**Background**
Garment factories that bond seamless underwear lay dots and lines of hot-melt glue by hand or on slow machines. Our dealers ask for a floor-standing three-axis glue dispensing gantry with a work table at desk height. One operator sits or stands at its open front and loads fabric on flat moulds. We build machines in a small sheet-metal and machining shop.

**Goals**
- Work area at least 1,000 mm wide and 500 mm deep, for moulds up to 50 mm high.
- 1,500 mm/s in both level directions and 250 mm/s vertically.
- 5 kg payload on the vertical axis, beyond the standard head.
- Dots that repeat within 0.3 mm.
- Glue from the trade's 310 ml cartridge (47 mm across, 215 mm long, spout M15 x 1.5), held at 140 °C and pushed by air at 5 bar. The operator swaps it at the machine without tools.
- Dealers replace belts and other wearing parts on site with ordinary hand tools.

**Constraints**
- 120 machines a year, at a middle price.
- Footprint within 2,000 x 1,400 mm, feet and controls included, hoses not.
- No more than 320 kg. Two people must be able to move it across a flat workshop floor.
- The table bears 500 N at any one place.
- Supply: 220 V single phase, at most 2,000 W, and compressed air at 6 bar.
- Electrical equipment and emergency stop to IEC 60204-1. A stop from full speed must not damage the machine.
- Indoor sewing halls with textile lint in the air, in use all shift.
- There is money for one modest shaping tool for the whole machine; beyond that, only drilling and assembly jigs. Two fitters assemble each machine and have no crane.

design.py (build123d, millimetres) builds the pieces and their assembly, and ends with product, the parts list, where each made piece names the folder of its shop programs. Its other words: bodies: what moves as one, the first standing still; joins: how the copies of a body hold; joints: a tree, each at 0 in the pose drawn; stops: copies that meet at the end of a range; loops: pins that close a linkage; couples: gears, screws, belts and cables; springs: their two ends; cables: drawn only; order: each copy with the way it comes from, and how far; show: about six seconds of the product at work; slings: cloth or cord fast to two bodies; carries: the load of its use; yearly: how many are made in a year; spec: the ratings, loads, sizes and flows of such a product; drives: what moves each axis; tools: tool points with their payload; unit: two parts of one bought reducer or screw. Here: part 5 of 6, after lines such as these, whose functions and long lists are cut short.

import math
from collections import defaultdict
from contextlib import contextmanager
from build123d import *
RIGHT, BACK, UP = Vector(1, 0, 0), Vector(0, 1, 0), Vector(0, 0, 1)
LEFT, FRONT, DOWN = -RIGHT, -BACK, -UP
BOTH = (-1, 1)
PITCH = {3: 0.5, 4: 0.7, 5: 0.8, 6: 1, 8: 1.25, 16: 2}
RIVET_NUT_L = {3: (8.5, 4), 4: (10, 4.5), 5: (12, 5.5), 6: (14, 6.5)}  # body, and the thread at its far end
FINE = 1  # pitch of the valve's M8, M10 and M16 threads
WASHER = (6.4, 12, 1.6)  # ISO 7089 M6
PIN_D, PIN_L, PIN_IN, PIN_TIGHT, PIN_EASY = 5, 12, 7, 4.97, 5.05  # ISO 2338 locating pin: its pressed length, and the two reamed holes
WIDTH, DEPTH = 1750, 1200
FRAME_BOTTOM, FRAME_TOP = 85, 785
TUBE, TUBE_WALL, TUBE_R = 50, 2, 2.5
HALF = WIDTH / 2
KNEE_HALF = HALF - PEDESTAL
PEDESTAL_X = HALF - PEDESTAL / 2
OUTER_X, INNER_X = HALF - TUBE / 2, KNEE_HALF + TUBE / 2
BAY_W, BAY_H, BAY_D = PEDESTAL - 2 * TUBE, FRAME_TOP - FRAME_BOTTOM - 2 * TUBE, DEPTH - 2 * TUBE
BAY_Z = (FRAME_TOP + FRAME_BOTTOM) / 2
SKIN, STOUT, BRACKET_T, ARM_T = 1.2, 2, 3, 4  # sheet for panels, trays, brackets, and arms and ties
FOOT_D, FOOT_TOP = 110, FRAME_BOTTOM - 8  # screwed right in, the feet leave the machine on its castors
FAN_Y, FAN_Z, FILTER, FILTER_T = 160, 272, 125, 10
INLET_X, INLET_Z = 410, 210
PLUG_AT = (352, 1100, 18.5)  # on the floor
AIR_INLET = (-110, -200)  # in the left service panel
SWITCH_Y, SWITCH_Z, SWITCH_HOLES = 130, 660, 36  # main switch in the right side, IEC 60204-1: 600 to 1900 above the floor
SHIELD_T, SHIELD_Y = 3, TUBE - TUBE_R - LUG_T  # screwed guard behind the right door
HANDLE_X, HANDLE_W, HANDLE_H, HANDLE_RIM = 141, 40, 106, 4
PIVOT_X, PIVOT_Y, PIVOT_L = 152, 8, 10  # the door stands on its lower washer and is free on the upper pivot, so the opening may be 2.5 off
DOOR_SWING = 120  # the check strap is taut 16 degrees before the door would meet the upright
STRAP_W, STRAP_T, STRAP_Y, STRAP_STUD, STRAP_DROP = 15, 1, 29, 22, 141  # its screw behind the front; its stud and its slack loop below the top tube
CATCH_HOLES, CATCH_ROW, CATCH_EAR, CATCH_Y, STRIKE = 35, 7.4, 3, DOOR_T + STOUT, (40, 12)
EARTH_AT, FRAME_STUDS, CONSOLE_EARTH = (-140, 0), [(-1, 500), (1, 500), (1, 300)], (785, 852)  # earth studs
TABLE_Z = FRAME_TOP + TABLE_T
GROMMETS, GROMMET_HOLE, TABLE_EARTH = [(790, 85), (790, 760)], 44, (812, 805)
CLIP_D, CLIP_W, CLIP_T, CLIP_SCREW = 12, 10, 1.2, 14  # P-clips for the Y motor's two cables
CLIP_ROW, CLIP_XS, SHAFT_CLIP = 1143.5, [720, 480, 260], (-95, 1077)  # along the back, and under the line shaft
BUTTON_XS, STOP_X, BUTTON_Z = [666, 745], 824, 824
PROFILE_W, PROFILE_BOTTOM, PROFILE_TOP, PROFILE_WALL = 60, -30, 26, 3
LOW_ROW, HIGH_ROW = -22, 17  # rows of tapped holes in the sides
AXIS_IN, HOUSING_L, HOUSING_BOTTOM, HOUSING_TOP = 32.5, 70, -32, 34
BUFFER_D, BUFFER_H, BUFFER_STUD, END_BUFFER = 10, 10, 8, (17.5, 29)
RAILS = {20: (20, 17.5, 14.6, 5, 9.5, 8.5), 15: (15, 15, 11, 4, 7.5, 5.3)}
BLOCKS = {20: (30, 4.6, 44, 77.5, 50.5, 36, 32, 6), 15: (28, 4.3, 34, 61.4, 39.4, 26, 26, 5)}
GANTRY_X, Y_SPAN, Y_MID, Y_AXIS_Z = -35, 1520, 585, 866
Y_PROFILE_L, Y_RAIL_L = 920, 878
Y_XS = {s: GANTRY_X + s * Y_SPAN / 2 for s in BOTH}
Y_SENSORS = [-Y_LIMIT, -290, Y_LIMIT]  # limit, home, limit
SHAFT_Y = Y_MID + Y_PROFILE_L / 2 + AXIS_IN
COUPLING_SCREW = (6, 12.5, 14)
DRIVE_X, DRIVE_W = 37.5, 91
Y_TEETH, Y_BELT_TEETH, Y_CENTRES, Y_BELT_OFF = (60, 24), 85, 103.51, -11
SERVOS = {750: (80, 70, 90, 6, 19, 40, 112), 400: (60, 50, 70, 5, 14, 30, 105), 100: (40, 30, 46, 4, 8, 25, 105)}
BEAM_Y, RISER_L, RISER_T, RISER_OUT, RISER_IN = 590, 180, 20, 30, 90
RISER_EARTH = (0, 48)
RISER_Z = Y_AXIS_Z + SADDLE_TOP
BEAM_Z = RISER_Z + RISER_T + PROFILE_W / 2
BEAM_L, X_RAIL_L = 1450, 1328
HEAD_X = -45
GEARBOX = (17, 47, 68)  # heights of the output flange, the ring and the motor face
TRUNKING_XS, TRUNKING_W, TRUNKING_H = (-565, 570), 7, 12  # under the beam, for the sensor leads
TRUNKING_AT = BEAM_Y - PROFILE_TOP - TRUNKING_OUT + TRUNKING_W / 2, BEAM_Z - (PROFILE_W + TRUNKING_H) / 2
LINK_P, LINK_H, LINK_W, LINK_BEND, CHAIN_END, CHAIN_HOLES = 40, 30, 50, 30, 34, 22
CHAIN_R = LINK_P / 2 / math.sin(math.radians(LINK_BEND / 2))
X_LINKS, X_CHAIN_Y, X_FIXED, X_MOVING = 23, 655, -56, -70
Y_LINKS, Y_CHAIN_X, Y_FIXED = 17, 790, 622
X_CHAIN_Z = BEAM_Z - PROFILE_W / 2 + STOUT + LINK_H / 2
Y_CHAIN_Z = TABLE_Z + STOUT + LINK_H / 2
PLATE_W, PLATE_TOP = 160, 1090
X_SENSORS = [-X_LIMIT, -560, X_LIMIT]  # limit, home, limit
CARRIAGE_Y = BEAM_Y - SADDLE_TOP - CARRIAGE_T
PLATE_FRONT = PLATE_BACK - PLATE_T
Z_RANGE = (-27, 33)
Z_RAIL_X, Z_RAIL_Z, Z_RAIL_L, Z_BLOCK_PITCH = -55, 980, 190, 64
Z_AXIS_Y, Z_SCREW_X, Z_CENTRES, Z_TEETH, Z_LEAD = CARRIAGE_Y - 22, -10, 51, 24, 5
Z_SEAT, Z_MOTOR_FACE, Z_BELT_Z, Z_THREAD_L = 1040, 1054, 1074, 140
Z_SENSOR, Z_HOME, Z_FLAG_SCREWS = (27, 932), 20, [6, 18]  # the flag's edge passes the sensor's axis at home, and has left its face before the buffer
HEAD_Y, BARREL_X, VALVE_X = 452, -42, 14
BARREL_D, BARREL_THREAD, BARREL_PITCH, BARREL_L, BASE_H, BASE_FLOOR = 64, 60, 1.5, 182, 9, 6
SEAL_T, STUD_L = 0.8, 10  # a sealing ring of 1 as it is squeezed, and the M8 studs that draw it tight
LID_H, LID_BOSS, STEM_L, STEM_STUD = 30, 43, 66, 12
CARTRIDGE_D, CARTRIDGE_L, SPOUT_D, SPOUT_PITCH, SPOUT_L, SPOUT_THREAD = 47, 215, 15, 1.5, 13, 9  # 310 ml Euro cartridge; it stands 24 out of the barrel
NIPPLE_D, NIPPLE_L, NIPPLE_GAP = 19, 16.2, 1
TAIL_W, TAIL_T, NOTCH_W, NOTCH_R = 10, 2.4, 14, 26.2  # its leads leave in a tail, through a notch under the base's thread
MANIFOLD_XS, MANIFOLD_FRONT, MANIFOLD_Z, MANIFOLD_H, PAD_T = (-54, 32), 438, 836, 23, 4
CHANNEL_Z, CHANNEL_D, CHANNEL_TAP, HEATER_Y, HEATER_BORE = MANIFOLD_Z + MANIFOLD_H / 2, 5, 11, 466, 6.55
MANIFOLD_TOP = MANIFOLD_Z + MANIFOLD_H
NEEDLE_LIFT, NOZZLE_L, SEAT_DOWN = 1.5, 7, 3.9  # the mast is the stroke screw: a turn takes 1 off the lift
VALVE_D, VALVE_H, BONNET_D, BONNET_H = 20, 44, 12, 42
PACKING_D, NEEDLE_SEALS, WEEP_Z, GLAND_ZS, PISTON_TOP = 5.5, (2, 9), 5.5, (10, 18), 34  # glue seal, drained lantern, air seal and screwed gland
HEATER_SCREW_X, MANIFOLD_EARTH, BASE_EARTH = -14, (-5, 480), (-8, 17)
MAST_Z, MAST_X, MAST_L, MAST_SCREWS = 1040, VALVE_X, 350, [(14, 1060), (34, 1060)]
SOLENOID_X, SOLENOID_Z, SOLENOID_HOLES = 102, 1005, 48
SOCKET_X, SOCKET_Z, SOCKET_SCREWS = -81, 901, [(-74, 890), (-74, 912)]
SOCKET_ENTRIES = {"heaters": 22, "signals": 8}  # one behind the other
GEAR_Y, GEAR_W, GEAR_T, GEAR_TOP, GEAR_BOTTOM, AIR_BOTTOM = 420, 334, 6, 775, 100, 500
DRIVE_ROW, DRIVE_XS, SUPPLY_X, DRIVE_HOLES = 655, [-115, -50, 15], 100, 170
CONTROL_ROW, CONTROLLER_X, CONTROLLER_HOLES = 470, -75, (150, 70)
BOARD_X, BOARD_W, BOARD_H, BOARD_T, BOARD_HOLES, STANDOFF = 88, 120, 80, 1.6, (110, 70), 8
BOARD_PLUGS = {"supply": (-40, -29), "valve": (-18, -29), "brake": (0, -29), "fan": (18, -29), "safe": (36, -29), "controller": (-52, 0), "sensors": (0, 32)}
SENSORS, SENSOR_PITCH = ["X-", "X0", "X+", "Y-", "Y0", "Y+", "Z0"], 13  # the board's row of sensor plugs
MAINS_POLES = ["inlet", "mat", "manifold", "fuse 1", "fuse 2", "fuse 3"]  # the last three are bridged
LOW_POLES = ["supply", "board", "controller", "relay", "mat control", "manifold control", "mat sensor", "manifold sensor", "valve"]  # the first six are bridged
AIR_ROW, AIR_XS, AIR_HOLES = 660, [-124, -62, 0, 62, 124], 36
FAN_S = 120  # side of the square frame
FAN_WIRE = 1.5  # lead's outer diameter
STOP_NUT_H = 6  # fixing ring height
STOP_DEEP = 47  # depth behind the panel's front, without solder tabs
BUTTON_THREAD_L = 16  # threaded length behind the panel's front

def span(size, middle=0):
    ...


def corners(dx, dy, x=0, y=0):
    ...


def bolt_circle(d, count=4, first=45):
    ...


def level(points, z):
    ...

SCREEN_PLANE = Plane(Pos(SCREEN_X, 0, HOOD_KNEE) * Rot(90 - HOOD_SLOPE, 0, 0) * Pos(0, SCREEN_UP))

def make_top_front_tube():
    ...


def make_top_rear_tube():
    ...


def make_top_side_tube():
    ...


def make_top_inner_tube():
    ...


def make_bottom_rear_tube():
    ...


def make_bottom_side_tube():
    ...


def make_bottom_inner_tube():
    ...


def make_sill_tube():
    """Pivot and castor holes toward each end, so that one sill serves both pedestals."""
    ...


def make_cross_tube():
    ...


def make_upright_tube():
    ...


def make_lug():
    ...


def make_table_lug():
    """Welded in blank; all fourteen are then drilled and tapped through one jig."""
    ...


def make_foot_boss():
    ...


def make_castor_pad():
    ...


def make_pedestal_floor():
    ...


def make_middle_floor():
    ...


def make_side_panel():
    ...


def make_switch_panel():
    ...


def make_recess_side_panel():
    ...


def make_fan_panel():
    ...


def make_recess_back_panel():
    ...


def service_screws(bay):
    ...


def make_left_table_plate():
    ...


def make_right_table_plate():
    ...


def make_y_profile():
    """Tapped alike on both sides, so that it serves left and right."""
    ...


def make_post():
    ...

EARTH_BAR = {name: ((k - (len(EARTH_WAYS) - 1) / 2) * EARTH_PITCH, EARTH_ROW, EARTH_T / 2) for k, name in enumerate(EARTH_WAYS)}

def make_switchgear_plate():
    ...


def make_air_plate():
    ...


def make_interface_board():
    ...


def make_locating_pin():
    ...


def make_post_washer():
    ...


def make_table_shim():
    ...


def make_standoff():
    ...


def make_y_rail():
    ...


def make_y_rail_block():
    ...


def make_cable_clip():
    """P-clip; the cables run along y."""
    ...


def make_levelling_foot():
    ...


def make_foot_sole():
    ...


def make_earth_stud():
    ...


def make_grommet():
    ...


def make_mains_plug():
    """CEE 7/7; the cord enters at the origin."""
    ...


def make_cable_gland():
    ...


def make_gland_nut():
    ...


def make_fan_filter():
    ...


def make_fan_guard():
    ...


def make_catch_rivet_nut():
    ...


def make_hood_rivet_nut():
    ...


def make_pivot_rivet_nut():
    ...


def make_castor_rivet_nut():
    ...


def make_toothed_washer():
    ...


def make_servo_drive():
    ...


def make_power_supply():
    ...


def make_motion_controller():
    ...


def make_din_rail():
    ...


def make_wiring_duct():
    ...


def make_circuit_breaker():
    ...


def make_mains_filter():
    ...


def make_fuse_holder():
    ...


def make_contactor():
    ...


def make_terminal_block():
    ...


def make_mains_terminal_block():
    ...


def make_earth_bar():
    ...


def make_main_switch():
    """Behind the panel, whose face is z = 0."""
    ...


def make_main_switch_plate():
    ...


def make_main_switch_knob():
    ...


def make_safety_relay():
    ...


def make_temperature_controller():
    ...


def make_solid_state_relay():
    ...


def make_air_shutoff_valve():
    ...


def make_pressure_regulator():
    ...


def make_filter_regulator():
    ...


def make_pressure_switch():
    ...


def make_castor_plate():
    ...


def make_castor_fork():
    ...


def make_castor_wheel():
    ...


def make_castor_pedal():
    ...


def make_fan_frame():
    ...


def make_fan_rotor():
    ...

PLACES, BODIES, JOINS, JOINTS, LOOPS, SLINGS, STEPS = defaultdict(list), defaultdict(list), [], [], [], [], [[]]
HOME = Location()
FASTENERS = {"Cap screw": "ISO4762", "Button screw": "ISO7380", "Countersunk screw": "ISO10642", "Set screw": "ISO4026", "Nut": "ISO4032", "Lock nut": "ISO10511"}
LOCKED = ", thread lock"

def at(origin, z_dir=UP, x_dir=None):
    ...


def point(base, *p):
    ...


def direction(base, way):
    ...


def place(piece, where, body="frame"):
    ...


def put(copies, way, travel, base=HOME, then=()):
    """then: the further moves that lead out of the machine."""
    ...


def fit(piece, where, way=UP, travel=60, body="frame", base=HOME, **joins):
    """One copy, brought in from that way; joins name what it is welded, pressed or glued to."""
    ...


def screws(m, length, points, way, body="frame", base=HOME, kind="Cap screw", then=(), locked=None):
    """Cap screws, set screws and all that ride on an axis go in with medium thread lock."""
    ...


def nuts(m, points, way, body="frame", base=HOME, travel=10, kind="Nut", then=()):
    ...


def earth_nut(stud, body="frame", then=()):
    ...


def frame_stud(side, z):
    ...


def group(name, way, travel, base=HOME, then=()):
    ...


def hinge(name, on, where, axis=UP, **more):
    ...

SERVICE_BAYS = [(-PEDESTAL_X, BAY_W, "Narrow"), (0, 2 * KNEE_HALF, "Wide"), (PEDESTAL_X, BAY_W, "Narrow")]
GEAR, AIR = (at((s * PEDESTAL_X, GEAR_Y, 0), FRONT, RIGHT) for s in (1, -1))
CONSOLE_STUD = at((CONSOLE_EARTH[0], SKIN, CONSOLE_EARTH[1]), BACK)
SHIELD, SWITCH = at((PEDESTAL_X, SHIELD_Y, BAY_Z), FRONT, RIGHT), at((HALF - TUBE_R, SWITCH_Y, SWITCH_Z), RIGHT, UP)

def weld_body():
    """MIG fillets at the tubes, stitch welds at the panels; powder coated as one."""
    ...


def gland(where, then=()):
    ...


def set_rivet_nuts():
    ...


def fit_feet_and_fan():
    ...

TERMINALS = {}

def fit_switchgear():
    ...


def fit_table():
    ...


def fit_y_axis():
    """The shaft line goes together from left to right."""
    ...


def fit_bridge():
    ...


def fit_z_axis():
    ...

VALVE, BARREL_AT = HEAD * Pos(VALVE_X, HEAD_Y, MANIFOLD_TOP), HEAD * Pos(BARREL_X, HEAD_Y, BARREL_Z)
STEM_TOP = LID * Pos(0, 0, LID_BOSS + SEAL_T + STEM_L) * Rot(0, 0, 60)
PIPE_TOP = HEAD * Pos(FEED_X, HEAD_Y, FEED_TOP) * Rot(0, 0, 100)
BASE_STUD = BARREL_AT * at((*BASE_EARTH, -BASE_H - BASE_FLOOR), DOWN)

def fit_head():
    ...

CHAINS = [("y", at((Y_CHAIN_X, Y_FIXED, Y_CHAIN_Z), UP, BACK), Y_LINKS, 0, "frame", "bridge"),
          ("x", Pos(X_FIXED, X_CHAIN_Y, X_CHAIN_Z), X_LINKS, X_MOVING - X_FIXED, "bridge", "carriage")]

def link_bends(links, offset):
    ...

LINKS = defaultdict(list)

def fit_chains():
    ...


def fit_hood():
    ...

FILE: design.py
def fit_doors():
    fit("Switchgear guard", HOME, base=SHIELD)
    put([place("Guard washer", SHIELD * Pos(*p)) for p in level(service_screws(BAY_W), SHIELD_T)], UP, 10, SHIELD)
    screws(6, 12, level(service_screws(BAY_W), SHIELD_T + WASHER[2]), UP, base=SHIELD, kind="Button screw")
    for s, name in zip(BOTH, ("left door", "right door")):
        leaf, axis, lintel = Pos(s * PEDESTAL_X, 0, BAY_Z) * Rot(0, 90 + 90 * s, 0), Pos(s * (PEDESTAL_X + PIVOT_X), PIVOT_Y, BAY_Z), Pos(s * PEDESTAL_X, 0, FRAME_TOP - TUBE)
        upper, lower = (axis * at((0, 0, -e * BAY_H / 2), UP * e) for e in BOTH)
        fit("Magnetic catch", Pos(s * PEDESTAL_X, CATCH_Y, FRAME_BOTTOM + TUBE), FRONT)
        screws(3, 12, [(x, CATCH_Y + CATCH_ROW, FRAME_BOTTOM + TUBE + CATCH_EAR) for x in span(CATCH_HOLES, s * PEDESTAL_X)], UP, kind="Button screw", then=[UP * 30, FRONT * 150])
        fit("Pivot washer", lower, FRONT, 20)
        with group(name, FRONT, 40):
            door = fit("Door", leaf, body=name)
            strike = fit("Door strike", at((s * PEDESTAL_X, CATCH_Y, FRAME_BOTTOM + TUBE + 2 + STRIKE[1] / 2), FRONT, RIGHT), BACK, 30, name, weld=[door])
            stud = leaf * at((EARTH_AT[0], SKIN, EARTH_AT[1]), BACK)
            fit("Earth stud", stud, BACK, 30, name, weld=[door])
            fit("Strap stud", at((0, SKIN, -STRAP_STUD), BACK), BACK, 30, name, lintel, weld=[door])
            earth_nut(stud, name)
            tape = fit("Door window tape", leaf, BACK, 30, name, glue=[door])
            fit("Door window", leaf, BACK, 30, name, glue=[tape])
            SLINGS.append([fit("Check strap", lintel, BACK, 30, name), "frame", name])
            nuts(4, [(0, SKIN + 1 + STRAP_T, -STRAP_STUD)], BACK, name, lintel, 11, "Lock nut", [RIGHT * 30, BACK * 40])
        for p in (upper, lower):
            put([place("Door pivot", p * Pos(0, 0, PIVOT_L))], UP, BAY_H / 2 - 20, p, [BACK * 12, LEFT * s * (PIVOT_X + HANDLE_X), FRONT * 80])
        screws(4, 12, [(0, STRAP_Y, -STRAP_T)], DOWN, base=lintel, kind="Button screw", then=[DOWN * (BAY_H / 2 - 20), LEFT * s * HANDLE_X, FRONT * 80])
        fit("Door handle", Pos(HANDLE_X, 0), FRONT, 30, name, leaf, snap=[door])
        hinge(name, "frame", axis, UP * s, range=[0, DOOR_SWING], holds_by=[f"Magnetic catch-{len(PLACES['Door'])}", strike])
    for x, bay, name in SERVICE_BAYS:
        panel = at((x, DEPTH - TUBE_R, BAY_Z), BACK, LEFT)
        if x < 0:
            with group("air inlet", BACK, 30):
                fit(f"{name} service panel", panel)
                gland(panel * Pos(*AIR_INLET, SKIN))
        else:
            cover = fit(f"{name} service panel", panel, BACK, 30)
        screws(6, 10, level(service_screws(bay), SKIN), UP, base=panel, kind="Button screw")
    fit("Blanking plug", Pos(*AIR_INLET, SKIN), UP, 20, base=panel, snap=[cover])


for stage in (weld_body, set_rivet_nuts, fit_feet_and_fan, fit_switchgear, fit_table, fit_y_axis, fit_bridge, fit_z_axis, fit_head, fit_chains, fit_hood, fit_doors):
    stage()


# ---------------------------------------------------------------- cables and hoses

CABLES = []
POWER, SIGNAL, CONTROL, EARTH, HOSE = "black rubber", "dark grey rubber", "blue plastic", "green plastic", "#dfe8f2 plastic"
DIRECT, HEATPROOF, HOT_EARTH = ("red plastic", "black plastic"), ("black silicone", "black silicone"), "green silicone"
LANES = [(across, up) for up in (-4, 4) for across in (-12, -4, 4, 12)] + [(across, 0) for across in (0, -8, 8)]  # side by side in the chains, the thin ones between
TRUNK_X, TRUNK_Y = HALF - 27, GEAR_Y - 200  # beside the switchgear plate, and in front of it


def way(body, points, radius=22):
    """Straight runs with round corners."""
    points = [Vector(*p) for p in points]
    points = [p for k, p in enumerate(points) if not k or (p - points[k - 1]).length > 0.5]
    legs = [b - a for a, b in zip(points, points[1:])]
    marks = [(points[0], legs[0])]
    for corner, before, after in zip(points[1:], legs, legs[1:]):
        r = min(radius, 0.48 * before.length, 0.48 * after.length)
        marks += [(corner - before.normalized() * r, before), (corner + after.normalized() * r, after)]
    return [[body, [round(v, 1) for v in p], [round(v, 3) for v in along.normalized()]] for p, along in [*marks, (points[-1], legs[-1])]]


def lead(d, finish, *ways):
    CABLES.append({"d": d, "finish": finish, "through": [mark for marks in ways for mark in marks]})


def pair(d, finishes, body, points, apart, radius=10):
    """Both leads of a part, side by side."""
    for s, finish in zip(BOTH, finishes):
        lead(d, finish, way(body, [Vector(*p) + apart * (s * d / 2) for p in points], radius))


def from_gear(terminal, y=TRUNK_Y):
    x, _, z = start = point(GEAR, *terminal)
    return [start, (x, y, z)]


def up_to_table(terminal, grommet, dx, dy, z):
    """From the switchgear to below a grommet."""
    x, y = GROMMETS[grommet]
    start = from_gear(terminal, TRUNK_Y - 4 * (len(CABLES) % 8))
    x0, y0, _ = start[1]
    round_plate = [(TRUNK_X, y0, z), (TRUNK_X, y - 120, z), (x + dx, y - 70, z)] if grommet else []
    return [*start, *round_plate, (x + dx, y + dy, z)]


def through_chain(axis, lane):
    across, up = LANES[lane]
    return [[body, point(where, -LINK_P / 2, across, up), direction(where, LEFT)] for body, where in LINKS[axis]]


def to_bridge(lane, start):
    across, up = LANES[lane]
    x, y = Y_CHAIN_X - across, GROMMETS[1][1] + up
    return way("frame", [*start, (x, y, TABLE_Z + 42 + up), (x, y - 50, TABLE_Z + 42 + up), (x, Y_FIXED + 40, Y_CHAIN_Z + up), (x, Y_FIXED, Y_CHAIN_Z + up)]) + through_chain("y", lane)


def from_switchgear(lane, terminal):
    across, up = LANES[lane]
    return up_to_table(terminal, 1, -across, up, 590 + 9 * lane)


def off_y_chain(lane):
    across, up = LANES[lane]
    z = Y_CHAIN_Z + 2 * CHAIN_R - up
    return [(Y_CHAIN_X - across, Y_FIXED + 10, z), (Y_CHAIN_X - across, 715 - across, z), (725 + across, 715 - across, z)]


def to_carriage(lane, start, onward):
    across, up = LANES[lane]
    y, z = X_CHAIN_Y - across, X_CHAIN_Z + up
    top = X_CHAIN_Z + 2 * CHAIN_R - up
    return (to_bridge(lane, start) + way("bridge", [*off_y_chain(lane), (650, y, z + 30), (560, y, z), (X_FIXED, y, z)])
            + through_chain("x", LANES.index((-across, up))) + way("carriage", [(X_MOVING, y, top), (onward[0][0], y, top), *onward]))


def wire_machine():
    drive = [{"mains": (x - 15, DRIVE_ROW + 12, 162), "onward": (x - 15, DRIVE_ROW - 4, 162), "motor": (x - 15, DRIVE_ROW - 55, 162), "earth": (x - 15, DRIVE_ROW - 76, 150),
              "control": (x + 9, DRIVE_ROW + 4, 160), "stop": (x + 9, DRIVE_ROW + 26, 160), "encoder": (x + 9, DRIVE_ROW - 47, 160)} for x in DRIVE_XS]
    board = {name: (BOARD_X + x, CONTROL_ROW + y, STANDOFF + BOARD_T) for name, (x, y) in BOARD_PLUGS.items()}
    board.update({name: Vector(board["sensors"]) + RIGHT * SENSOR_PITCH * (k - len(SENSORS) // 2) for k, name in enumerate(SENSORS)})
    controller = lambda k, s: (CONTROLLER_X - 50 + 14 * k, CONTROL_ROW + 37 * s, 44)
    supply = lambda k, s: (SUPPLY_X - 12 + 8 * k, DRIVE_ROW + 64 * s, 120)
    breaker, mains_filter, relay, fuses = (TERMINALS[f"{name}-1"] for name in ("Circuit breaker", "Mains filter", "Safety relay", "Fuse holder"))
    heat, switch, contactor = ([TERMINALS[f"{name}-{k}"] for k in (1, 2)] for name in ("Temperature controller", "Solid state relay", "Contactor"))
    mains, low = ({s: dict(zip(poles, TERMINALS[copy][s])) for s in BOTH} for copy, poles in (("Mains terminal block-1", MAINS_POLES), ("Terminal block-1", LOW_POLES)))
    zones = list(enumerate(("mat", "manifold")))

    def core(d, finish, cable, terminal):
        """Cores that leave a cable's sheath short of its end, for a terminal of their own."""
        end, bend = (Vector(*p) for p in cable[:2])
        split = end + (bend - end) * 0.7
        lead(d, finish, way("frame", [split, *from_gear(terminal, split.Y)[::-1]], 14))

    # mains cord: line and neutral through the main switch to the breaker, its earth core to the earth bar
    cord = from_gear(mains[-1]["inlet"], 270)
    lead(9, POWER, way("frame", [PLUG_AT, (352, 1040, PLUG_AT[2]), (352, 900, 5), (352, 380, 78), (352, 268, 78), (360, 268, 135), (385, 240, 200), (INLET_X, 240, INLET_Z), (INLET_X, 375, INLET_Z),
                                 (520, 375, 138), (540, 270, 138), *cord[::-1]], 28))
    core(3, EARTH, cord, EARTH_BAR["cord"])
    for s, terminal in zip(BOTH, (mains[1]["inlet"], breaker[-1][0])):
        x, _, z = end = point(SWITCH, 10 * s, -22.5, -22)
        start = from_gear(terminal, TRUNK_Y - 36)
        lead(6, POWER, way("frame", [*start, (x, start[1][1], start[1][2] + 60), (x, start[1][1], z), end]))
    # on the switchgear plate, each lead with both poles
    jumpers = [(breaker[1][0], mains_filter[1][0]), (mains_filter[-1][0], contactor[0][-1][0]), (contactor[0][1][0], contactor[1][-1][0]),
               (contactor[1][1][0], drive[2]["mains"]), (drive[2]["onward"], drive[1]["mains"]), (drive[1]["onward"], drive[0]["mains"]),
               (mains_filter[-1][2], mains[-1]["fuse 1"]), *[(mains[1][f"fuse {k + 1}"], fuses[-1][k]) for k in range(3)], (fuses[1][0], supply(0, -1)),
               *[(fuses[1][1 + k], switch[k][-1][0]) for k, _ in zones], *[(switch[k][-1][1], mains[1][zone]) for k, zone in zones]]
    low_volts = [(supply(3, 1), low[1]["supply"]), (low[1]["board"], board["supply"]), (low[1]["controller"], controller(0, -1)), (low[-1]["relay"], relay[-1][0]),
                 (controller(7, -1), board["controller"]), (board["valve"], low[1]["valve"]), *[(controller(2 * k, 1), drive[k]["control"]) for k in range(3)],
                 *[(low[-1][f"{zone} control"], heat[k][-1][0]) for k, zone in zones], *[(low[1][f"{zone} sensor"], heat[k][1][0]) for k, zone in zones],
                 *[(heat[k][1][5], switch[k][1][0]) for k, _ in zones], *[(heat[k][1][2], controller(5 + k, -1)) for k, _ in zones]]
    stopping = [(relay[1][2], board["safe"]), (relay[-1][1], controller(1, -1)), *[(relay[1][3 + k], drive[k]["stop"]) for k in range(3)],
                *[(relay[-1][2 + k], contactor[k][1][4]) for k in (0, 1)],  # coils
                (relay[-1][4], contactor[0][1][3]), (contactor[0][-1][3], contactor[1][-1][3]), (contactor[1][1][3], relay[-1][5])]  # mirror contacts
    earths = [(mains_filter[-1][1], EARTH_BAR["filter"]), (supply(3, -1), EARTH_BAR["supply"]), *[(drive[k]["earth"], EARTH_BAR[f"drive {k + 1}"]) for k in range(3)]]
    for pairs, d, finish in ((jumpers, 4, POWER), (low_volts + stopping, 3, CONTROL), (earths, 3, EARTH)):
        for k, (a, b) in enumerate(pairs):
            y = GEAR_Y - max(a[2], b[2], 145) - 24 - 5 * (k % 4)
            lead(d, finish, way("frame", from_gear(a, y) + from_gear(b, y)[::-1], 14))
    pair(FAN_WIRE, DIRECT, "frame", [*from_gear(board["fan"], 250), (500, 250, FAN_Z), (KNEE_HALF + 16, 250, FAN_Z), (KNEE_HALF + 16, FAN_Y + FAN_S / 2, FAN_Z)], RIGHT * 2 + DOWN)

    # earth: the doors to the frame; frame, console, table and bridge to the earth bar; manifold and barrel base to the heater cable
    for (s, z), name in zip(FRAME_STUDS, ("left door", "right door")):
        x = s * (PEDESTAL_X - EARTH_AT[0])
        lead(3, EARTH, way(name, [(x, SKIN + 12, BAY_Z), (x, 45, BAY_Z)]), way("frame", [(x, 100, BAY_Z + 20), (s * OUTER_X, 110, z), point(frame_stud(s, z), 0, 0, 12)]))
    stud = point(frame_stud(*FRAME_STUDS[2]), 0, 0, 12)
    lead(3, EARTH, way("frame", [*from_gear(EARTH_BAR["frame"]), (stud[0], 150, stud[2]), stud]))
    start, stud = up_to_table(EARTH_BAR["console"], 0, 13, 0, 630), point(CONSOLE_STUD, 0, 0, 12)
    lead(3, EARTH, way("frame", [*start, (*start[-1][:2], stud[2]), (stud[0], 45, stud[2]), stud], 14))
    start = up_to_table(EARTH_BAR["table"], 1, 12, 12, 550)
    lead(3, EARTH, way("frame", [*start, (*start[-1][:2], TABLE_Z + 28), (*TABLE_EARTH, TABLE_Z + 28), (*TABLE_EARTH, TABLE_Z + 2.7)], 12))
    x, y, start = Y_XS[1] + RISER_EARTH[0], Y_MID + RISER_EARTH[1], off_y_chain(8)
    lead(3, EARTH, to_bridge(8, from_switchgear(8, EARTH_BAR["bridge"])), way("bridge", [*start, (x, y, start[0][2]), (x, y, RISER_Z + RISER_T + 2.7)]))
    x, y = HEAD_X + MANIFOLD_EARTH[0], MANIFOLD_EARTH[1]
    lead(2, HOT_EARTH, way("head", [(HEAD_X + SOCKET_X + 6, y + 6, SOCKET_Z - 20), (HEAD_X + SOCKET_X + 6, y + 6, MANIFOLD_TOP + 10), (x, y, MANIFOLD_TOP + 16), (x, y, MANIFOLD_TOP + 2.7)], 8))
    below = point(BASE_STUD, 0, 0, 9)
    lead(2, HOT_EARTH, way("head", [(HEAD_X + SOCKET_X + 9, y + 2, SOCKET_Z - 20), (HEAD_X + SOCKET_X + 9, y + 2, below[2]), below, point(BASE_STUD, 0, 0, 2.7)], 8))

    # console
    screen = Location(SCREEN_PLANE)
    ends = [[(BUTTON_XS[0], 90, BUTTON_Z), (BUTTON_XS[0], 37, BUTTON_Z)], [(BUTTON_XS[1], 75, BUTTON_Z), (BUTTON_XS[1], 37, BUTTON_Z)],
            [(STOP_X, 80, BUTTON_Z), (STOP_X, STOP_DEEP, BUTTON_Z)], [point(screen, 50, -40, -65), point(screen, 50, -40, -32)]]
    for (dx, dy), terminal, end in zip([(-6, 5), (-6, -10), (6, -5), (6, 5)], [controller(3, -1), relay[1][1], relay[1][0], controller(7, 1)], ends):
        start = up_to_table(terminal, 0, dx, dy, 640)
        lead(4, SIGNAL, way("frame", [*start, (*start[-1][:2], BUTTON_Z), *end], 14))

    # Y motor and Y sensors, over the table
    x, y = GROMMETS[1]
    for k, (s, name, behind) in enumerate(((-1, "motor", 38), (1, "encoder", 12))):
        socket, row, under, z = DRIVE_X - DRIVE_W / 2 - SERVOS[750][6] + behind, CLIP_ROW + 3 * s, SHAFT_CLIP[0] - 3 * s, TABLE_Z + CLIP_T + CLIP_D / 2
        start, (_, middle, last) = up_to_table(drive[1][name], 1, 4 * s, 13, 690 + 9 * k), CLIP_XS
        lead(6, POWER, way("frame", [*start, (x + 4 * s, y + 13, z + 20), (x + 4 * s, y + 90, z + 8), (x + 4 * s, row, z), (middle - 30, row, z), (340, row, z + 12), (last + 30, row, z),
                                     (last - 30, row, z), (170, row, z + 14), (under + 90, row, z), (under, row, z), (under, SHAFT_CLIP[1] - 32, z),
                                     (socket, SHAFT_CLIP[1] - 32, Y_AXIS_Z), (socket, SHAFT_Y - Y_CENTRES + 50, Y_AXIS_Z)]))
    for k, (along, name) in enumerate(zip(Y_SENSORS, ("Y-", "Y0", "Y+"))):
        sx, sy = Y_XS[1] - PROFILE_W / 2 - 8, Y_MID + along
        start = up_to_table(board[name], 1, 5 * k - 5, -13, 560 + 6 * k)
        lead(3, SIGNAL, way("frame", [*start, (x + 5 * k - 5, y - 13, TABLE_Z + 12), (735 - 5 * k, y - 13, TABLE_Z + 12), (735 - 5 * k, sy, TABLE_Z + 6), (sx, sy, TABLE_Z + 6), (sx, sy, Y_AXIS_Z + HIGH_ROW - 20)], 12))

    # X motor and X sensors, through the Y chain
    motor_x, motor_top = GANTRY_X + BEAM_L / 2 + AXIS_IN, BEAM_Z + PROFILE_W / 2 + GEARBOX[2] + SERVOS[400][6]
    for lane, name, below in ((0, "encoder", 12), (1, "motor", 38)):
        start = off_y_chain(lane)[:2]
        lead(6, POWER, to_bridge(lane, from_switchgear(lane, drive[0][name])), way("bridge", [*start, (start[1][0], start[1][1], 1050), (motor_x, 690, motor_top - below), (motor_x, BEAM_Y + 40, motor_top - below)]))
    under, tails = BEAM_Z - PROFILE_W / 2 - 8, [GANTRY_X + x for x in X_SENSORS]
    tail_y, (duct_y, duct_z), cable = BEAM_Y - HIGH_ROW + 20, TRUNKING_AT, from_switchgear(9, board["X0"])
    lead(5, SIGNAL, to_bridge(9, cable), way("bridge", [*off_y_chain(9), (tails[2], 712, 950), (tails[2], 712, under), (tails[2], tail_y, under)]))
    for name in ("X-", "X+"):
        core(3, SIGNAL, cable, board[name])
    for s, x in zip(BOTH, tails):  # spliced into that cable
        z, (left, right), back = duct_z + 1.7 * s, TRUNKING_XS, tail_y + 16
        lead(3, SIGNAL, way("bridge", [(tails[2] - 5, tail_y, z), (tails[2] - 5, back, z), (right + 10, back, z), (right + 10, duct_y, z),
                                       (left - 10, duct_y, z), (left - 10, back, z), (x, back, z), (x, tail_y, z)], 9))

    # Z motor with its brake, its encoder and the Z home sensor, through both chains
    socket = HEAD_X + Z_SCREW_X + Z_CENTRES + 30
    for lane, name, above, x in ((4, "encoder", 12, socket + 44), (5, "motor", 38, socket + 34)):
        z = Z_MOTOR_FACE - SERVOS[100][6] + above
        lead(6, POWER, to_carriage(lane, from_switchgear(lane, drive[2][name]), [(x - 45, 590, 1050), (x, 570, 1030), (x, Z_AXIS_Y, 1030), (x, Z_AXIS_Y, z), (socket, Z_AXIS_Y, z)]))
    lead(3, CONTROL, way("frame", from_gear(board["brake"], 235) + from_gear(Vector(drive[2]["motor"]) + BACK * 15, 235)[::-1], 14))
    x, y = socket + 39, CARRIAGE_Y - 8
    lead(3, SIGNAL, to_carriage(10, from_switchgear(10, board["Z0"]), [(x - 45, 590, 1044), (x, 570, 1022), (x, y, 1022), (x, y, Z_SENSOR[1]), (HEAD_X + Z_SENSOR[0] + 20, y, Z_SENSOR[1])]))

    # head: heaters and earth in one cable (4 G 0.75), thermocouples and solenoid in a screened one of their own (three pairs)
    plug_x = HEAD_X + SOCKET_X - 5
    heaters, signals = from_switchgear(6, mains[-1]["mat"]), from_switchgear(7, low[-1]["valve"])
    for lane, cable, out, z in zip((6, 7), (heaters, signals), SOCKET_ENTRIES.values(), (1085, 1094)):
        lead(7, POWER, to_carriage(lane, cable, [(-20, 590, z), (-150, 580, z), (-150, 530, z)]), way("head", [(plug_x, PLATE_FRONT - out, SOCKET_Z + up) for up in (110, 62)]))
    core(2, POWER, heaters, mains[-1]["manifold"])
    core(2, EARTH, heaters, EARTH_BAR["head"])
    for _, zone in zones:
        core(2, SIGNAL, signals, low[-1][f"{zone} sensor"])
    side = HEAD_X + MANIFOLD_XS[0]
    for y in (HEATER_Y, HEATER_Y + 12):
        pair(1.6, HEATPROOF, "head", [(plug_x, y, SOCKET_Z - 20), (plug_x + 8, y, CHANNEL_Z + 16), (side - 14, y, CHANNEL_Z), (side - 5 * (y > HEATER_Y), y, CHANNEL_Z)], BACK)
    for d, y in ((2, -2.4), (1.6, 2.4)):  # the mat and its thermocouple
        x, y, _ = tail = point(BARREL_AT, -NOTCH_R - TAIL_T / 2, y, -BASE_H)
        pair(d, HEATPROOF, "head", [(plug_x - 5, y + 16, SOCKET_Z - 20), (plug_x - 5, y + 8, MANIFOLD_TOP + 3), (x, y, MANIFOLD_TOP + 3), tail], BACK)
    x, y = HEAD_X + SOLENOID_X, PLATE_FRONT - BRACKET_T - 6
    pair(1.6, HEATPROOF, "head", [(plug_x + 18, PLATE_FRONT - 5, SOCKET_Z), (x - 40, PLATE_FRONT - 5, SOCKET_Z + 15), (x - 30, y - 19, 955), (x - 9, y - 19, SOLENOID_Z - 12)], BACK)

    # air: shut-off valve, filter, the valve's regulator, the pressure switch with the branch to the solenoid, and the cartridge's regulator
    port = lambda k, s: point(AIR, AIR_XS[k] + 28 * s, AIR_ROW, 30)
    inlet, air_y = (-PEDESTAL_X - AIR_INLET[0], BAY_Z + AIR_INLET[1]), GEAR_Y - 30
    lead(8, "blue plastic", way("frame", [(inlet[0], DEPTH + 60, inlet[1]), (inlet[0], 1000, inlet[1]), (-TRUNK_X, 600, AIR_ROW), (-TRUNK_X, air_y, AIR_ROW), port(0, -1)], 28))
    for k in range(len(AIR_XS) - 1):
        lead(8, "blue plastic", way("frame", [port(k, 1), port(k + 1, -1)]))
    start, end = point(AIR, AIR_XS[3], AIR_ROW - 15, 56), from_gear(controller(6, 1), GEAR_Y - 90)
    lead(3, SIGNAL, way("frame", [start, (*start[:2], end[0][2]), (KNEE_HALF + TUBE + 40, start[1], end[0][2]), *end[::-1]], 14))
    branch, port_x = point(AIR, AIR_XS[3], AIR_ROW - 28, 30), x - 19
    over_plate = [(x - 75, y + 8, PLATE_TOP + 32), (port_x - 25.5, y - 3, PLATE_TOP + 18), (port_x - 25.5, y - 3, SOLENOID_Z + 14), (port_x, y, SOLENOID_Z + 14)]
    for lane, out, onward, end in ((2, [branch], [(5, 580, 1100), (-30, 550, 1118)], over_plate),
                                   (3, [port(4, 1), port(4, 2.3)], [(-12, 590, 1105), (-40, 560, 1130)], [point(STEM_TOP, 36, 0, 14), point(STEM_TOP, 20, 0, 14)])):
        across, up = LANES[lane]
        end_x, end_y, z = Y_CHAIN_X - across, GROMMETS[1][1] + up, 440 + 10 * lane
        lead(6, HOSE, to_carriage(lane, [*out, (out[-1][0], air_y, z), (out[-1][0], end_y, z), (end_x, end_y, z)], onward), way("head", end))
    outlet = [(x - 12, y, SOLENOID_Z + 31), (x - 12, y, PLATE_TOP - 10), (x - 30, y + 10, PLATE_TOP + 35)]
    lead(6, HOSE, way("head", [*outlet, point(PIPE_TOP, 48, 0, 7), point(PIPE_TOP, 20, 0, 7)]))


wire_machine()


# ---------------------------------------------------------------- list of pieces

PIECES = {}
WHITE, BLACK, SILVER, ANODISED = "#ececea paint", "#141518 paint", "aluminium", "#141518 anodised"


def made(material, finish, *names, **more):
    PIECES.update({name: {"folder": name.lower().replace(" ", "_"), "material": material, "finish": finish, **more} for name in names})


def bought(what, material, *parts, **more):
    """The parts of one unit, each as name, finish, grams and perhaps its threads."""
    for name, finish, grams, *threads in parts:
        PIECES[name] = {"bought": what, "material": material, "finish": finish, "grams": grams, **({"threads": threads[0]} if threads else {}), **more}


def threads(m, points, way, length, male=False, pitch=None):
    return [{"male": male, "d": m, "pitch": pitch or PITCH[m], "from": list(p), "to": list(Vector(p) + way * length)} for p in points]


def axial(m, z0, z1, male=False, pitch=None):
    return threads(m, [(0, 0, z0)], UP, z1 - z0, male, pitch)


def block_threads(size):
    h, *_, along, across, deep = BLOCKS[size]
    return threads(RAILS[size][3], level(corners(along, across), h), DOWN, deep)


made("mild steel S235", WHITE, "Top front tube", "Top rear tube", "Top side tube", "Top inner tube", "Bottom rear tube", "Bottom side tube", "Bottom inner tube",
     "Sill tube", "Cross tube", "Upright tube", "Lug", "Table lug", "Foot boss", "Castor pad", "Tie plate")
made("mild steel S235", BLACK, "X tow arm", "Y tow arm")
made("mild steel S235", "blackened steel", "Belt clamp", "Long belt clamp")
made("steel DC01", WHITE, "Pedestal floor", "Middle floor", "Side panel", "Switch panel", "Recess side panel", "Fan panel", "Recess back panel", "Narrow service panel",
     "Wide service panel", "Left wall", "Right wall", "Front cover", "Console", "Hood rib", "Rear flap")
made("steel DC01", "#0658ae paint", "Door", "Door strike")
made("steel DC01", "#c2a566 paint", "Belt guard")
made("steel DC01", BLACK, "Sensor flag", "Long sensor flag", "Z flag", "Y chain tray", "Solenoid bracket", "Z belt cover")
made("aluminium 5052-H32", SILVER, "Switchgear plate", "Air plate")
made("stainless steel 304", "stainless steel", "Bearing retainer", "Mast bracket")
made("acrylic", "#050507 plastic", "Door window")
made("acrylic", "#b99a78 plastic", "Wall window")
made("PC V0", "#17181b plastic", "Switchgear guard")
made("aluminium 5052-H32", BLACK, "X chain tray")
made("aluminium 6063-T6", SILVER, "Y profile", "Heat sleeve")
made("aluminium 6063-T6", ANODISED, "Beam")
made("aluminium 6061-T6", SILVER, "Left table plate", "Right table plate", "Post", "Drive base", "Motor cheek", "Outer cheek")
made("aluminium 6061-T6", ANODISED, "Idler housing", "Y drive housing", "X drive housing", "Bearing cap", "Saddle", "Long saddle", "Left riser", "Right riser", "Carriage plate",
     "Z bracket", "Z stop", "Ball nut housing", "Z spacer", "Head plate", "Barrel collar")
made("steel C45", "bright steel", "Idler axle", "Pulley shaft", "X pulley shaft", "Middle shaft", "Left cross shaft", "Right cross shaft")
made("FR4", "green plastic", "Interface board")
made("brass C260", "brass", "Wear strip")
made("brass C360", "brass", "Seal bush", "Valve piston")
made("phenolic laminate", "brown plastic", "Insulating pad")
made("stainless steel 304", "stainless steel", "Needle spring")
made("stainless steel 420", "stainless steel", "Valve needle")
made("phenolic laminate", "#141518 plastic", "Barrel", threads=threads(BARREL_THREAD, [(0, 0, 0), (0, 0, BARREL_L - 13)], UP, 13, pitch=BARREL_PITCH))
made("aluminium 6061-T6", SILVER, "Barrel base", threads=axial(BARREL_THREAD, 3, 10, True, BARREL_PITCH))
made("phenolic laminate", "#141518 plastic", "Barrel cap", threads=axial(BARREL_THREAD, -10.6, -3, True, BARREL_PITCH) + axial(6, LID_H, LID_BOSS))
made("aluminium 6061-T6", ANODISED, "Manifold", threads=threads(8, [(VALVE_X, HEAD_Y, MANIFOLD_Z)], UP, MANIFOLD_H - SEAL_T, pitch=FINE))
made("stainless steel 303", "stainless steel", "Outlet nipple", threads=axial(SPOUT_D, 5.5, NIPPLE_L, pitch=SPOUT_PITCH))
made("stainless steel 303", "stainless steel", "Valve body", threads=axial(8, -STUD_L, -2, True, FINE) + axial(10, 11.6, GLAND_ZS[1], pitch=FINE) + axial(16, 35.5, VALVE_H, pitch=FINE))
made("brass C360", "brass", "Packing gland", threads=axial(10, 13.2, GLAND_ZS[1], True, FINE))
made("aluminium 6061-T6", ANODISED, "Valve cap", threads=axial(16, -7, -2, True, FINE) + axial(6, BONNET_H - 14, BONNET_H))
made("stainless steel 420", "stainless steel", "Nozzle", threads=axial(8, 2, STUD_L, True, FINE))

for name in PLACES:
    kind, _, size = name.removesuffix(LOCKED).rpartition(" ")
    if kind in FASTENERS:
        PIECES[name] = {"bought": f"{FASTENERS[kind]} {size}", "finish": "stainless steel"}
PIECES["Button screw M4x12" + LOCKED]["finish"] = "blackened steel"
PIECES.update({"Dowel": {"bought": "ISO2338 3x12"}, "Locating pin": {"bought": f"ISO2338 {PIN_D}x{PIN_L}"}, "Post washer": {"bought": "ISO7089 M6"}, "Mast": {"bought": f"ROD M6x{MAST_L}"},
               "Guard washer": {"bought": "ISO7089 M6"}, "Bearing inner ring": {"bought": "BEARING 6902"}, "Bearing outer ring": {"bought": "BEARING 6902"}})
bought("laminated peel shim 8.4 x 24 x 4, layers of 0.05", "stainless steel", ("Table shim", "stainless steel", 6))
bought("parallel key DIN 6885 A 5 x 5 x 20", "steel", ("Pulley key", "bright steel", 4))
bought("parallel key DIN 6885 A 6 x 6 x 20", "steel", ("Middle key", "bright steel", 5))
bought("hexagon standoff M3 x 8, male and female", "brass", ("Standoff", "brass", 2, axial(3, -6, 0, True) + axial(3, 2, STANDOFF)))
bought("angular contact bearing 7900, 10 x 22 x 6", "bearing steel", ("Z bearing inner ring", "bright steel", 3), ("Z bearing outer ring", "bright steel", 7))
bought("bearing lock nut M10 x 1", "steel", ("Bearing lock nut", "blackened steel", 5, axial(10, 0, 8, pitch=FINE)))
bought("spacer ring 15 x 19 x 4.8", "steel", ("Idler spacer", "bright steel", 4))
bought("spacer ring 15 x 19 x 11", "steel", ("Idler sleeve", "bright steel", 9))
for axis, size, length, per_mm, grams in (("Y", 20, Y_RAIL_L, 2.21, 300), ("X", 20, X_RAIL_L, 2.21, 300), ("Z", 15, Z_RAIL_L, 1.45, 180)):
    bought(f"profile rail and carriage {size}, standard, {length} long", "bearing steel",
           (f"{axis} rail", "ground steel", round(per_mm * length)), (f"{axis} rail block", "ground steel", grams, block_threads(size)))
bought("stop buffer 10 x 10 with stud M4, polyurethane 90 Shore A", "TPU", ("Buffer", "black rubber", 2, axial(4, -BUFFER_STUD, 0, True)))
bought("timing belt HTD 5M, 20 wide, polyurethane with steel cords, cut to 1995", "rubber", ("Y belt", "#d8d8d4 rubber", 190), flexible=True)
bought("timing belt HTD 5M, 20 wide, polyurethane with steel cords, cut to 3055", "rubber", ("X belt", "black rubber", 290), flexible=True)
bought("timing belt HTD 5M, 20 wide, endless, 425 long", "rubber", ("Reduction belt", "black rubber", 30), flexible=True)
bought("timing belt HTD 3M, 9 wide, endless, 174 long", "rubber", ("Z belt", "black rubber", 4), flexible=True)
for name in ("Y drive pulley", "X drive pulley"):
    bought("timing pulley HTD 5M, 30 teeth, bore 15, keyway", "aluminium", (name, SILVER, 100, threads(4, [(0, 9.5, 0)], BACK, 13)))
bought("timing idler HTD 5M, 30 teeth, bored for two 6902", "aluminium", ("Idler pulley", SILVER, 72))
bought("timing pulley HTD 5M, 60 teeth, bore 19, keyway", "aluminium", ("Large pulley", SILVER, 450, threads(4, [(0, 9.5, -16.5)], BACK, 9.5)))
bought("timing pulley HTD 5M, 24 teeth, bore 19, keyway", "steel", ("Motor pulley", "blackened steel", 185, threads(4, [(0, 12, -16.5)], BACK, 5.5)))
bought("timing pulley HTD 3M, 24 teeth, bore 8", "aluminium", ("Z pulley", SILVER, 16, threads(4, [(0, 3.5, -10)], BACK, 6)))
bought("clamping jaw coupling 40 x 46, bores 15, backlash-free, 17 N m", "aluminium",
       *[(name, finish, 50, threads(5, [(-0.75, *COUPLING_SCREW[1:])], LEFT, 12)) for name, finish in (("Coupling hub", BLACK), ("Green coupling hub", "#1d7a2c paint"))],
       ("Coupling spider", "#3a1414 plastic", 12))

bought("ball screw and nut 12 x 5, thread 140 long", "bearing steel", ("Ball screw", "bright steel", 140, axial(12, -Z_THREAD_L, 0, True, Z_LEAD) + axial(10, 12, 20.5, True, FINE)),
       ("Ball nut", "grey steel", 137, axial(12, -10, 30, pitch=Z_LEAD)))
bought("AC servo motor 220 V 750 W, 2.39 N m, 3000 rpm, 17-bit encoder", "aluminium", ("Y motor", BLACK, 1700), ("Y motor rotor", "bright steel", 750))
bought("AC servo motor 220 V 400 W, 1.27 N m, 3000 rpm, 17-bit encoder", "aluminium", ("X motor", "#232226 paint", 830), ("X motor flange", SILVER, 80), ("X motor rotor", "bright steel", 350))
bought("AC servo motor 220 V 100 W, 0.32 N m, 3000 rpm, 17-bit encoder, power-off brake 0.32 N m", "aluminium",
       ("Z motor", BLACK, 480), ("Z motor rotor", "bright steel", 150))
bought("planetary gearbox 60, 5:1, 25 N m, with input clamp and keyed hollow output 14", "steel", ("Gearbox flange", SILVER, 140), ("Gearbox ring", "blackened steel", 260),
       ("Gearbox adapter", SILVER, 150, threads(5, level(bolt_circle(SERVOS[400][2]), GEARBOX[2]), DOWN, 12)), ("Gearbox output", "bright steel", 280), ("Gearbox input", "bright steel", 90))
bought("cable drag chain 25 x 37, pitch 40, R75, with end brackets and strain relief", "PA6", ("Chain link", "#1b1b1e plastic", 26), ("Chain fixed end", "#1b1b1e plastic", 20), ("Chain moving end", "#1b1b1e plastic", 20))
bought("self-adhesive mini trunking 12 x 7, black", "PVC", ("Sensor trunking", "#26282b plastic", 52))
bought("nylon P-clip 12 mm, 10 wide, M4, black", "PA6", ("Cable clip", "black plastic", 0.95), flexible=True)
bought("inductive proximity sensor 18 x 16, 24 V NPN, 5 mm on steel, for home and limit", "PBT-GF30", ("Proximity sensor", "#123a78 plastic", 25))
bought("hot-melt glue in a Euro cartridge 310 ml, 47 x 215, spout M15 x 1.5", "aluminium", ("Glue cartridge", SILVER, 52, axial(SPOUT_D, -SPOUT_THREAD, 0, True, SPOUT_PITCH)))
bought("silicone heater mat 220 V 200 W, 1.5 thick, with thermocouple, thermal fuse and lead tail", "silicone", ("Heater mat", "#b5452a rubber", 48), flexible=True)
bought("aerogel insulating felt 2 thick, 650 C", "felt", ("Insulating jacket", "white felt", 9), flexible=True)
bought("flat gasket 38 x 48 x 2, FKM", "rubber FKM", ("Cap gasket", "black rubber", 2.5))
for name, size, grams in (("Sealing ring", "8 x 12", 0.11), ("Small sealing ring", "6 x 10", 0.09), ("Spout sealing ring", "15 x 19", 0.18), ("Air sealing ring", "16 x 20", 0.19)):
    bought(f"flat sealing ring DIN 7603 {size} x 1, PTFE", "PTFE", (name, "white plastic", grams))
bought("O-ring 2.8 x 1.5, FKM", "rubber FKM", ("Needle seal", "black rubber", 0.05))
bought("O-ring 11.2 x 1.5, FKM", "rubber FKM", ("Piston seal", "black rubber", 0.13))
bought("O-ring 6.5 x 1.5, FKM", "rubber FKM", ("Nipple seal", "black rubber", 0.08))
bought("cartridge heater 6.5 x 60, 220 V 125 W, with thermal fuse", "stainless steel", ("Cartridge heater", "stainless steel", 10))
bought("screw-in thermocouple M4, type K", "stainless steel", ("Thermocouple", "stainless steel", 3, axial(4, -6, 0, True)))
bought("extension nipple M6 to M5, 66 long", "brass", ("Air stem", "nickel", 16, axial(6, -STEM_STUD, 0, True) + axial(5, STEM_L - 6, STEM_L)))
bought("push-in banjo elbow M5 with gasket, swivelling, for 8 mm pipe, metal, 150 C", "brass", ("Air elbow", "brass", 45, axial(5, -4, 0, True)))
bought("flow control elbow M5 with gasket, for 6 mm hose", "brass", ("Flow control", "#1a1828 plastic", 18, axial(5, -4, 0, True)))
bought("push-in reducing elbow 8 to 6 mm, metal, 150 C", "brass", ("Pipe elbow", BLACK, 22))
bought("PTFE pipe 8 x 4", "PTFE", ("Feed pipe", "#e6ebf2 plastic", 23))
bought("spacer sleeve 12 x 6.4 x 90", "PA6", ("Mast sleeve", "#eadbc8 plastic", 8))
bought("fast 3/2 solenoid valve 24 V 5 W with plug and built-in silencer", "aluminium", ("Solenoid valve", BLACK, 110), ("Solenoid plug", "#5aa8d8 plastic", 5))
bought("ceramic heater socket with two plugs and a partition, 4 poles 250 V and 6 poles for signals", "ceramic", ("Heater socket", "#cdbba0 plastic", 45))
for material, part in (("steel", ("Levelling foot", "chrome", 510, axial(16, 39, FOOT_TOP, True))), ("rubber", ("Foot sole", "black rubber", 105))):
    bought("levelling foot M16, pad 110, with bonded anti-slip rubber sole", material, part)
bought("swivel castor with brake, 62 x 25 nylon, plate 77 x 67, 120 kg", "zinc steel", ("Castor plate", "zinc steel", 140), ("Castor fork", "zinc steel", 190),
       ("Castor wheel", "#d3cd9c plastic", 65), ("Castor pedal", "zinc steel", 35))
bought("snap-in flush pull 40 x 106", "ABS", ("Door handle", "chrome", 16))
bought("shoulder screw 6 x 10, M5", "steel", ("Door pivot", "zinc steel", 6.5, axial(5, -PIVOT_L - 12, -PIVOT_L, True)))
bought("nylon spacer 6.2 x 11 x 3", "PA6", ("Pivot washer", "white plastic", 0.2))
bought("door check strap, polyester webbing 15 wide, 278 between its eyelets, 3 kN", "webbing", ("Check strap", "black fabric", 4), flexible=True)
bought("magnetic catch 46 x 14, 4 kg", "ABS", ("Magnetic catch", "white plastic", 20))
for name in ("Earth stud", "Strap stud"):
    bought("weld stud M4 x 12", "steel", (name, "copper", 1.5, axial(4, 1, 12, True)))
bought("cranked friction hinge 50 long, 4 N m", "stainless steel", ("Flap hinge", "stainless steel", 38), ("Flap hinge leaf", "stainless steel", 26))
bought("mains plug CEE 7/7, 16 A, on its cord 3 x 1.5 mm2", "PVC", ("Mains plug", "black plastic", 45))
bought("rubber grommet for a 44 mm hole", "rubber", ("Grommet", "black rubber", 7))
bought("cable gland M16 with lock nut", "PA6", ("Cable gland", "#c9c9c6 plastic", 6, axial(16, -8, 0, True, 1.5)), ("Gland nut", "#c9c9c6 plastic", 1, axial(16, 0, 5, pitch=1.5)))
bought("axial fan 120 x 120 x 25, 24 V 4 W, 135 m3/h", "PBT-GF30", ("Fan frame", "black plastic", 101), ("Fan rotor", "dark grey plastic", 70))
for name, m, grams in (("Catch", 3, 0.7), ("Hood", 4, 1.1), ("Pivot", 5, 1.7), ("Castor", 6, 3.2)):
    length, thread = RIVET_NUT_L[m]
    bought(f"blind rivet nut M{m}, reduced head, sheet 0.5-3, steel", "steel", (f"{name} rivet nut", "zinc steel", grams, axial(m, -length, thread - length)))
bought("snap-in blanking plug for a 16.5 mm hole", "rubber", ("Blanking plug", "#c9c9c6 rubber", 1))
bought("fan finger guard 120", "steel", ("Fan guard", "zinc steel", 60))
bought("toothed lock washer DIN 6798 A 4.3", "steel", ("Toothed washer", "zinc steel", 0.1))
bought("double-sided acrylic foam tape, 1 thick", "foam", ("Door window tape", "black foam", 7))
bought("double-sided acrylic foam tape, 1 thick, grey", "foam", ("Wall window tape", "grey foam", 10))
bought("fan filter guard 120", "ABS", ("Fan filter", "black plastic", 45))
bought("touchscreen 7 inch, 24 V 6 W, with panel clamps", "ABS", ("Touchscreen", "#474d54 plastic", 640), ("Touchscreen face", "#aab4bf plastic", 20),
       ("Touchscreen glass", "#93a5c8 plastic", 30), ("Touchscreen clamp", "zinc steel", 8, threads(4, [(0, 5, -8)], DOWN, 8)))
bought("metal push button 19 mm, momentary, 5 A, for a 1.2 mm panel", "stainless steel 304", ("Button body", "stainless steel", 22, axial(19, -BUTTON_THREAD_L, 0, True, FINE)),
       ("Button plunger", "stainless steel", 4), ("Button nut", "nickel", 4, axial(19, -SKIN - 3, -SKIN, pitch=FINE)))
bought("emergency stop button 22 mm, 2 NC, twist release, for a 1.2 mm panel", "PA6", ("Stop body", "grey plastic", 14, axial(22, -13, -0.5, True, 1.5)), ("Stop head", "red plastic", 14),
       ("Stop nut", "grey plastic", 4, axial(22, -SKIN - STOP_NUT_H, -SKIN, pitch=1.5)), ("Stop contacts", "grey plastic", 28))
bought("AC servo drive 220 V, to 750 W, 5.5 A rated, 17 A peak, step and direction, built-in braking resistor 50 ohm 50 W", "PC-ABS V0", ("Servo drive", "#34373c plastic", 1000))
bought("enclosed power supply 220 V to 24 V, 150 W", "aluminium", ("Power supply", SILVER, 650))
bought("three-axis dispensing motion controller, 24 V 10 W", "steel", ("Motion controller", "#2b2d31 paint", 480))
bought("DIN rail 35 x 7.5, 300 long", "steel", ("DIN rail", "zinc steel", 105))
bought("earth bar, 11 ways, 6 mm2", "brass", ("Earth bar", "brass", 88))
bought("main switch, 2 poles, 25 A, 250 V, with detents, lockable off, for a 1.2 mm panel", "PA6 V0",
       ("Main switch", "black plastic", 85, threads(4, level(corners(SWITCH_HOLES, SWITCH_HOLES), -SKIN), DOWN, 12)), ("Main switch plate", "yellow plastic", 12), ("Main switch knob", "red plastic", 10))
bought("slotted wiring duct 25 x 45, 300 long", "PVC", ("Wiring duct", "grey plastic", 55))
bought("lockable 3/2 air shut-off valve G1/4 that vents the machine, 10 bar", "aluminium", ("Air shutoff valve", "grey paint", 190))
bought("air filter and regulator G1/4 with gauge, 10 bar", "aluminium", ("Filter regulator", "grey paint", 330))
bought("relieving air pressure regulator G1/4 with gauge, 10 bar", "aluminium", ("Pressure regulator", "grey paint", 230))
bought("air pressure switch 24 V on a branch block, 10 bar", "aluminium", ("Pressure switch", "black plastic", 140))
for name, what, finish, grams in [("Circuit breaker", "circuit breaker, 2 poles, C16, 220 V", "white plastic", 220), ("Mains filter", "mains filter 220 V 16 A", "grey plastic", 300),
                                  ("Contactor", "contactor 18 A with mirror contact, coil 24 V", "dark grey plastic", 350),
                                  ("Mains terminal block", "double-deck terminal block, 6 poles, 24 A, 500 V, with bridges", "grey plastic", 100),
                                  ("Terminal block", "double-deck terminal block, 9 poles, two of them type K, 24 A, with bridges", "blue plastic", 150),
                                  ("Safety relay", "safety relay 24 V, two channels, with reset, feedback loop, instant and delayed outputs", "yellow plastic", 360),
                                  ("Temperature controller", "PID temperature controller 24 V, type K, RS-485", "black plastic", 180),
                                  ("Solid state relay", "solid-state relay 220 V 10 A with heat sink", "black plastic", 200),
                                  ("Fuse holder", "fuse holder, 3 poles, with fuses 10 x 38: 4 A, 2 A and 2 A", "white plastic", 190)]:
    bought(what, "PA6 V0", (name, finish, grams))


def show():
    def travel(x, y, seconds):
        move = {"x": round(x, 2), "y": round(y, 2)}
        for axis, _, links, offset, *_ in CHAINS:
            bends = zip(link_bends(links, offset), link_bends(links, offset + move[axis]))
            move.update({f"{axis} link {k}": round(now - drawn, 3) for k, (drawn, now) in enumerate(bends) if 0 < k < links - 2})
        return {"move": move, "seconds": seconds, "steady": True}

    half_x, half_y, lead, bead = 330, 190, 10, 96
    start = [travel(0, -half_y * k / lead, 0.05) for k in range(lead + 1)]
    loop = [travel(half_x * math.sin(math.tau * k / bead), -half_y * math.cos(math.tau * k / bead), 0.04) for k in range(1, bead + 1)]
    return [*start[1:], {"move": {"z": Z_RANGE[0] + 1}, "seconds": 0.4}, {"move": {"needle": NEEDLE_LIFT}, "seconds": 0.1}, *loop,
            {"move": {"needle": 0}, "seconds": 0.1}, {"move": {"z": Z_RANGE[1] - 1}, "seconds": 0.5}, *start[-2::-1], {"move": {"z": 0}, "seconds": 0.3}]


def copies(piece, shape):
    return [where * shape for where in PLACES[piece]]


if __name__ == "__main__":
    assembly = Compound(children=[
        PLACES["Bottom rear tube"][0] * make_bottom_rear_tube(),  # Bottom rear tube-1
        *copies("Bottom side tube", make_bottom_side_tube()),  # Bottom side tube
        *copies("Sill tube", make_sill_tube()),  # Sill tube
        *copies("Bottom inner tube", make_bottom_inner_tube()),  # Bottom inner tube
        *copies("Foot boss", make_foot_boss()),  # Foot boss
        *copies("Castor pad", make_castor_pad()),  # Castor pad
        *copies("Pedestal floor", make_pedestal_floor()),  # Pedestal floor
        *copies("Upright tube", make_upright_tube()),  # Upright tube
        *copies("Cross tube", make_cross_tube()),  # Cross tube
        PLACES["Middle floor"][0] * make_middle_floor(),  # Middle floor-1
        PLACES["Top front tube"][0] * make_top_front_tube(),  # Top front tube-1
        PLACES["Top rear tube"][0] * make_top_rear_tube(),  # Top rear tube-1
        *copies("Top side tube", make_top_side_tube()),  # Top side tube
        *copies("Top inner tube", make_top_inner_tube()),  # Top inner tube
        *copies("Table lug", make_table_lug()),  # Table lug
        *copies("Lug", make_lug()),  # Lug
        PLACES["Side panel"][0] * make_side_panel(),  # Side panel-1
        PLACES["Recess side panel"][0] * make_recess_side_panel(),  # Recess side panel-1
        PLACES["Switch panel"][0] * make_switch_panel(),  # Switch panel-1
        PLACES["Fan panel"][0] * make_fan_panel(),  # Fan panel-1
        PLACES["Recess back panel"][0] * make_recess_back_panel(),  # Recess back panel-1
        *copies("Earth stud", make_earth_stud()),  # Earth stud
        *copies("Castor rivet nut", make_castor_rivet_nut()),  # Castor rivet nut
        *copies("Catch rivet nut", make_catch_rivet_nut()),  # Catch rivet nut
        *copies("Pivot rivet nut", make_pivot_rivet_nut()),  # Pivot rivet nut
        *copies("Hood rivet nut", make_hood_rivet_nut()),  # Hood rivet nut
        *copies("Toothed washer", make_toothed_washer()),  # Toothed washer
        *copies("Levelling foot", make_levelling_foot()),  # Levelling foot
        *copies("Foot sole", make_foot_sole()),  # Foot sole
        *copies("Castor plate", make_castor_plate()),  # Castor plate
        *copies("Castor fork", make_castor_fork()),  # Castor fork
        *copies("Castor pedal", make_castor_pedal()),  # Castor pedal
        *copies("Castor wheel", make_castor_wheel()),  # Castor wheel
        PLACES["Fan frame"][0] * make_fan_frame(),  # Fan frame-1
        PLACES["Fan rotor"][0] * make_fan_rotor(),  # Fan rotor-1
        PLACES["Fan filter"][0] * make_fan_filter(),  # Fan filter-1
        PLACES["Fan guard"][0] * make_fan_guard(),  # Fan guard-1
        *copies("Cable gland", make_cable_gland()),  # Cable gland
        *copies("Gland nut", make_gland_nut()),  # Gland nut
        PLACES["Mains plug"][0] * make_mains_plug(),  # Mains plug-1
        PLACES["Main switch"][0] * make_main_switch(),  # Main switch-1
        PLACES["Main switch plate"][0] * make_main_switch_plate(),  # Main switch plate-1
        PLACES["Main switch knob"][0] * make_main_switch_knob(),  # Main switch knob-1
        PLACES["Switchgear plate"][0] * make_switchgear_plate(),  # Switchgear plate-1
        *copies("Wiring duct", make_wiring_duct()),  # Wiring duct
        *copies("DIN rail", make_din_rail()),  # DIN rail
        *copies("Servo drive", make_servo_drive()),  # Servo drive
        PLACES["Power supply"][0] * make_power_supply(),  # Power supply-1
        PLACES["Motion controller"][0] * make_motion_controller(),  # Motion controller-1
        PLACES["Earth bar"][0] * make_earth_bar(),  # Earth bar-1
        *copies("Standoff", make_standoff()),  # Standoff
        PLACES["Interface board"][0] * make_interface_board(),  # Interface board-1
        PLACES["Safety relay"][0] * make_safety_relay(),  # Safety relay-1
        PLACES["Terminal block"][0] * make_terminal_block(),  # Terminal block-1
        *copies("Temperature controller", make_temperature_controller()),  # Temperature controller
        *copies("Solid state relay", make_solid_state_relay()),  # Solid state relay
        PLACES["Circuit breaker"][0] * make_circuit_breaker(),  # Circuit breaker-1
        PLACES["Mains filter"][0] * make_mains_filter(),  # Mains filter-1
        *copies("Contactor", make_contactor()),  # Contactor
        PLACES["Mains terminal block"][0] * make_mains_terminal_block(),  # Mains terminal block-1
        PLACES["Fuse holder"][0] * make_fuse_holder(),  # Fuse holder-1
        PLACES["Air plate"][0] * make_air_plate(),  # Air plate-1
        PLACES["Air shutoff valve"][0] * make_air_shutoff_valve(),  # Air shutoff valve-1
        PLACES["Filter regulator"][0] * make_filter_regulator(),  # Filter regulator-1
        *copies("Pressure regulator", make_pressure_regulator()),  # Pressure regulator
        PLACES["Pressure switch"][0] * make_pressure_switch(),  # Pressure switch-1
        *copies("Table shim", make_table_shim()),  # Table shim
        PLACES["Left table plate"][0] * make_left_table_plate(),  # Left table plate-1
        *copies("Locating pin", make_locating_pin()),  # Locating pin
        *copies("Post", make_post()),  # Post
        PLACES["Right table plate"][0] * make_right_table_plate(),  # Right table plate-1
        *copies("Post washer", make_post_washer()),  # Post washer
        *copies("Grommet", make_grommet()),  # Grommet
        *copies("Cable clip", make_cable_clip()),  # Cable clip
        *copies("Y profile", make_y_profile()),  # Y profile
        *copies("Y rail", make_y_rail()),  # Y rail
        *copies("Y rail block", make_y_rail_block()),  # Y rail block
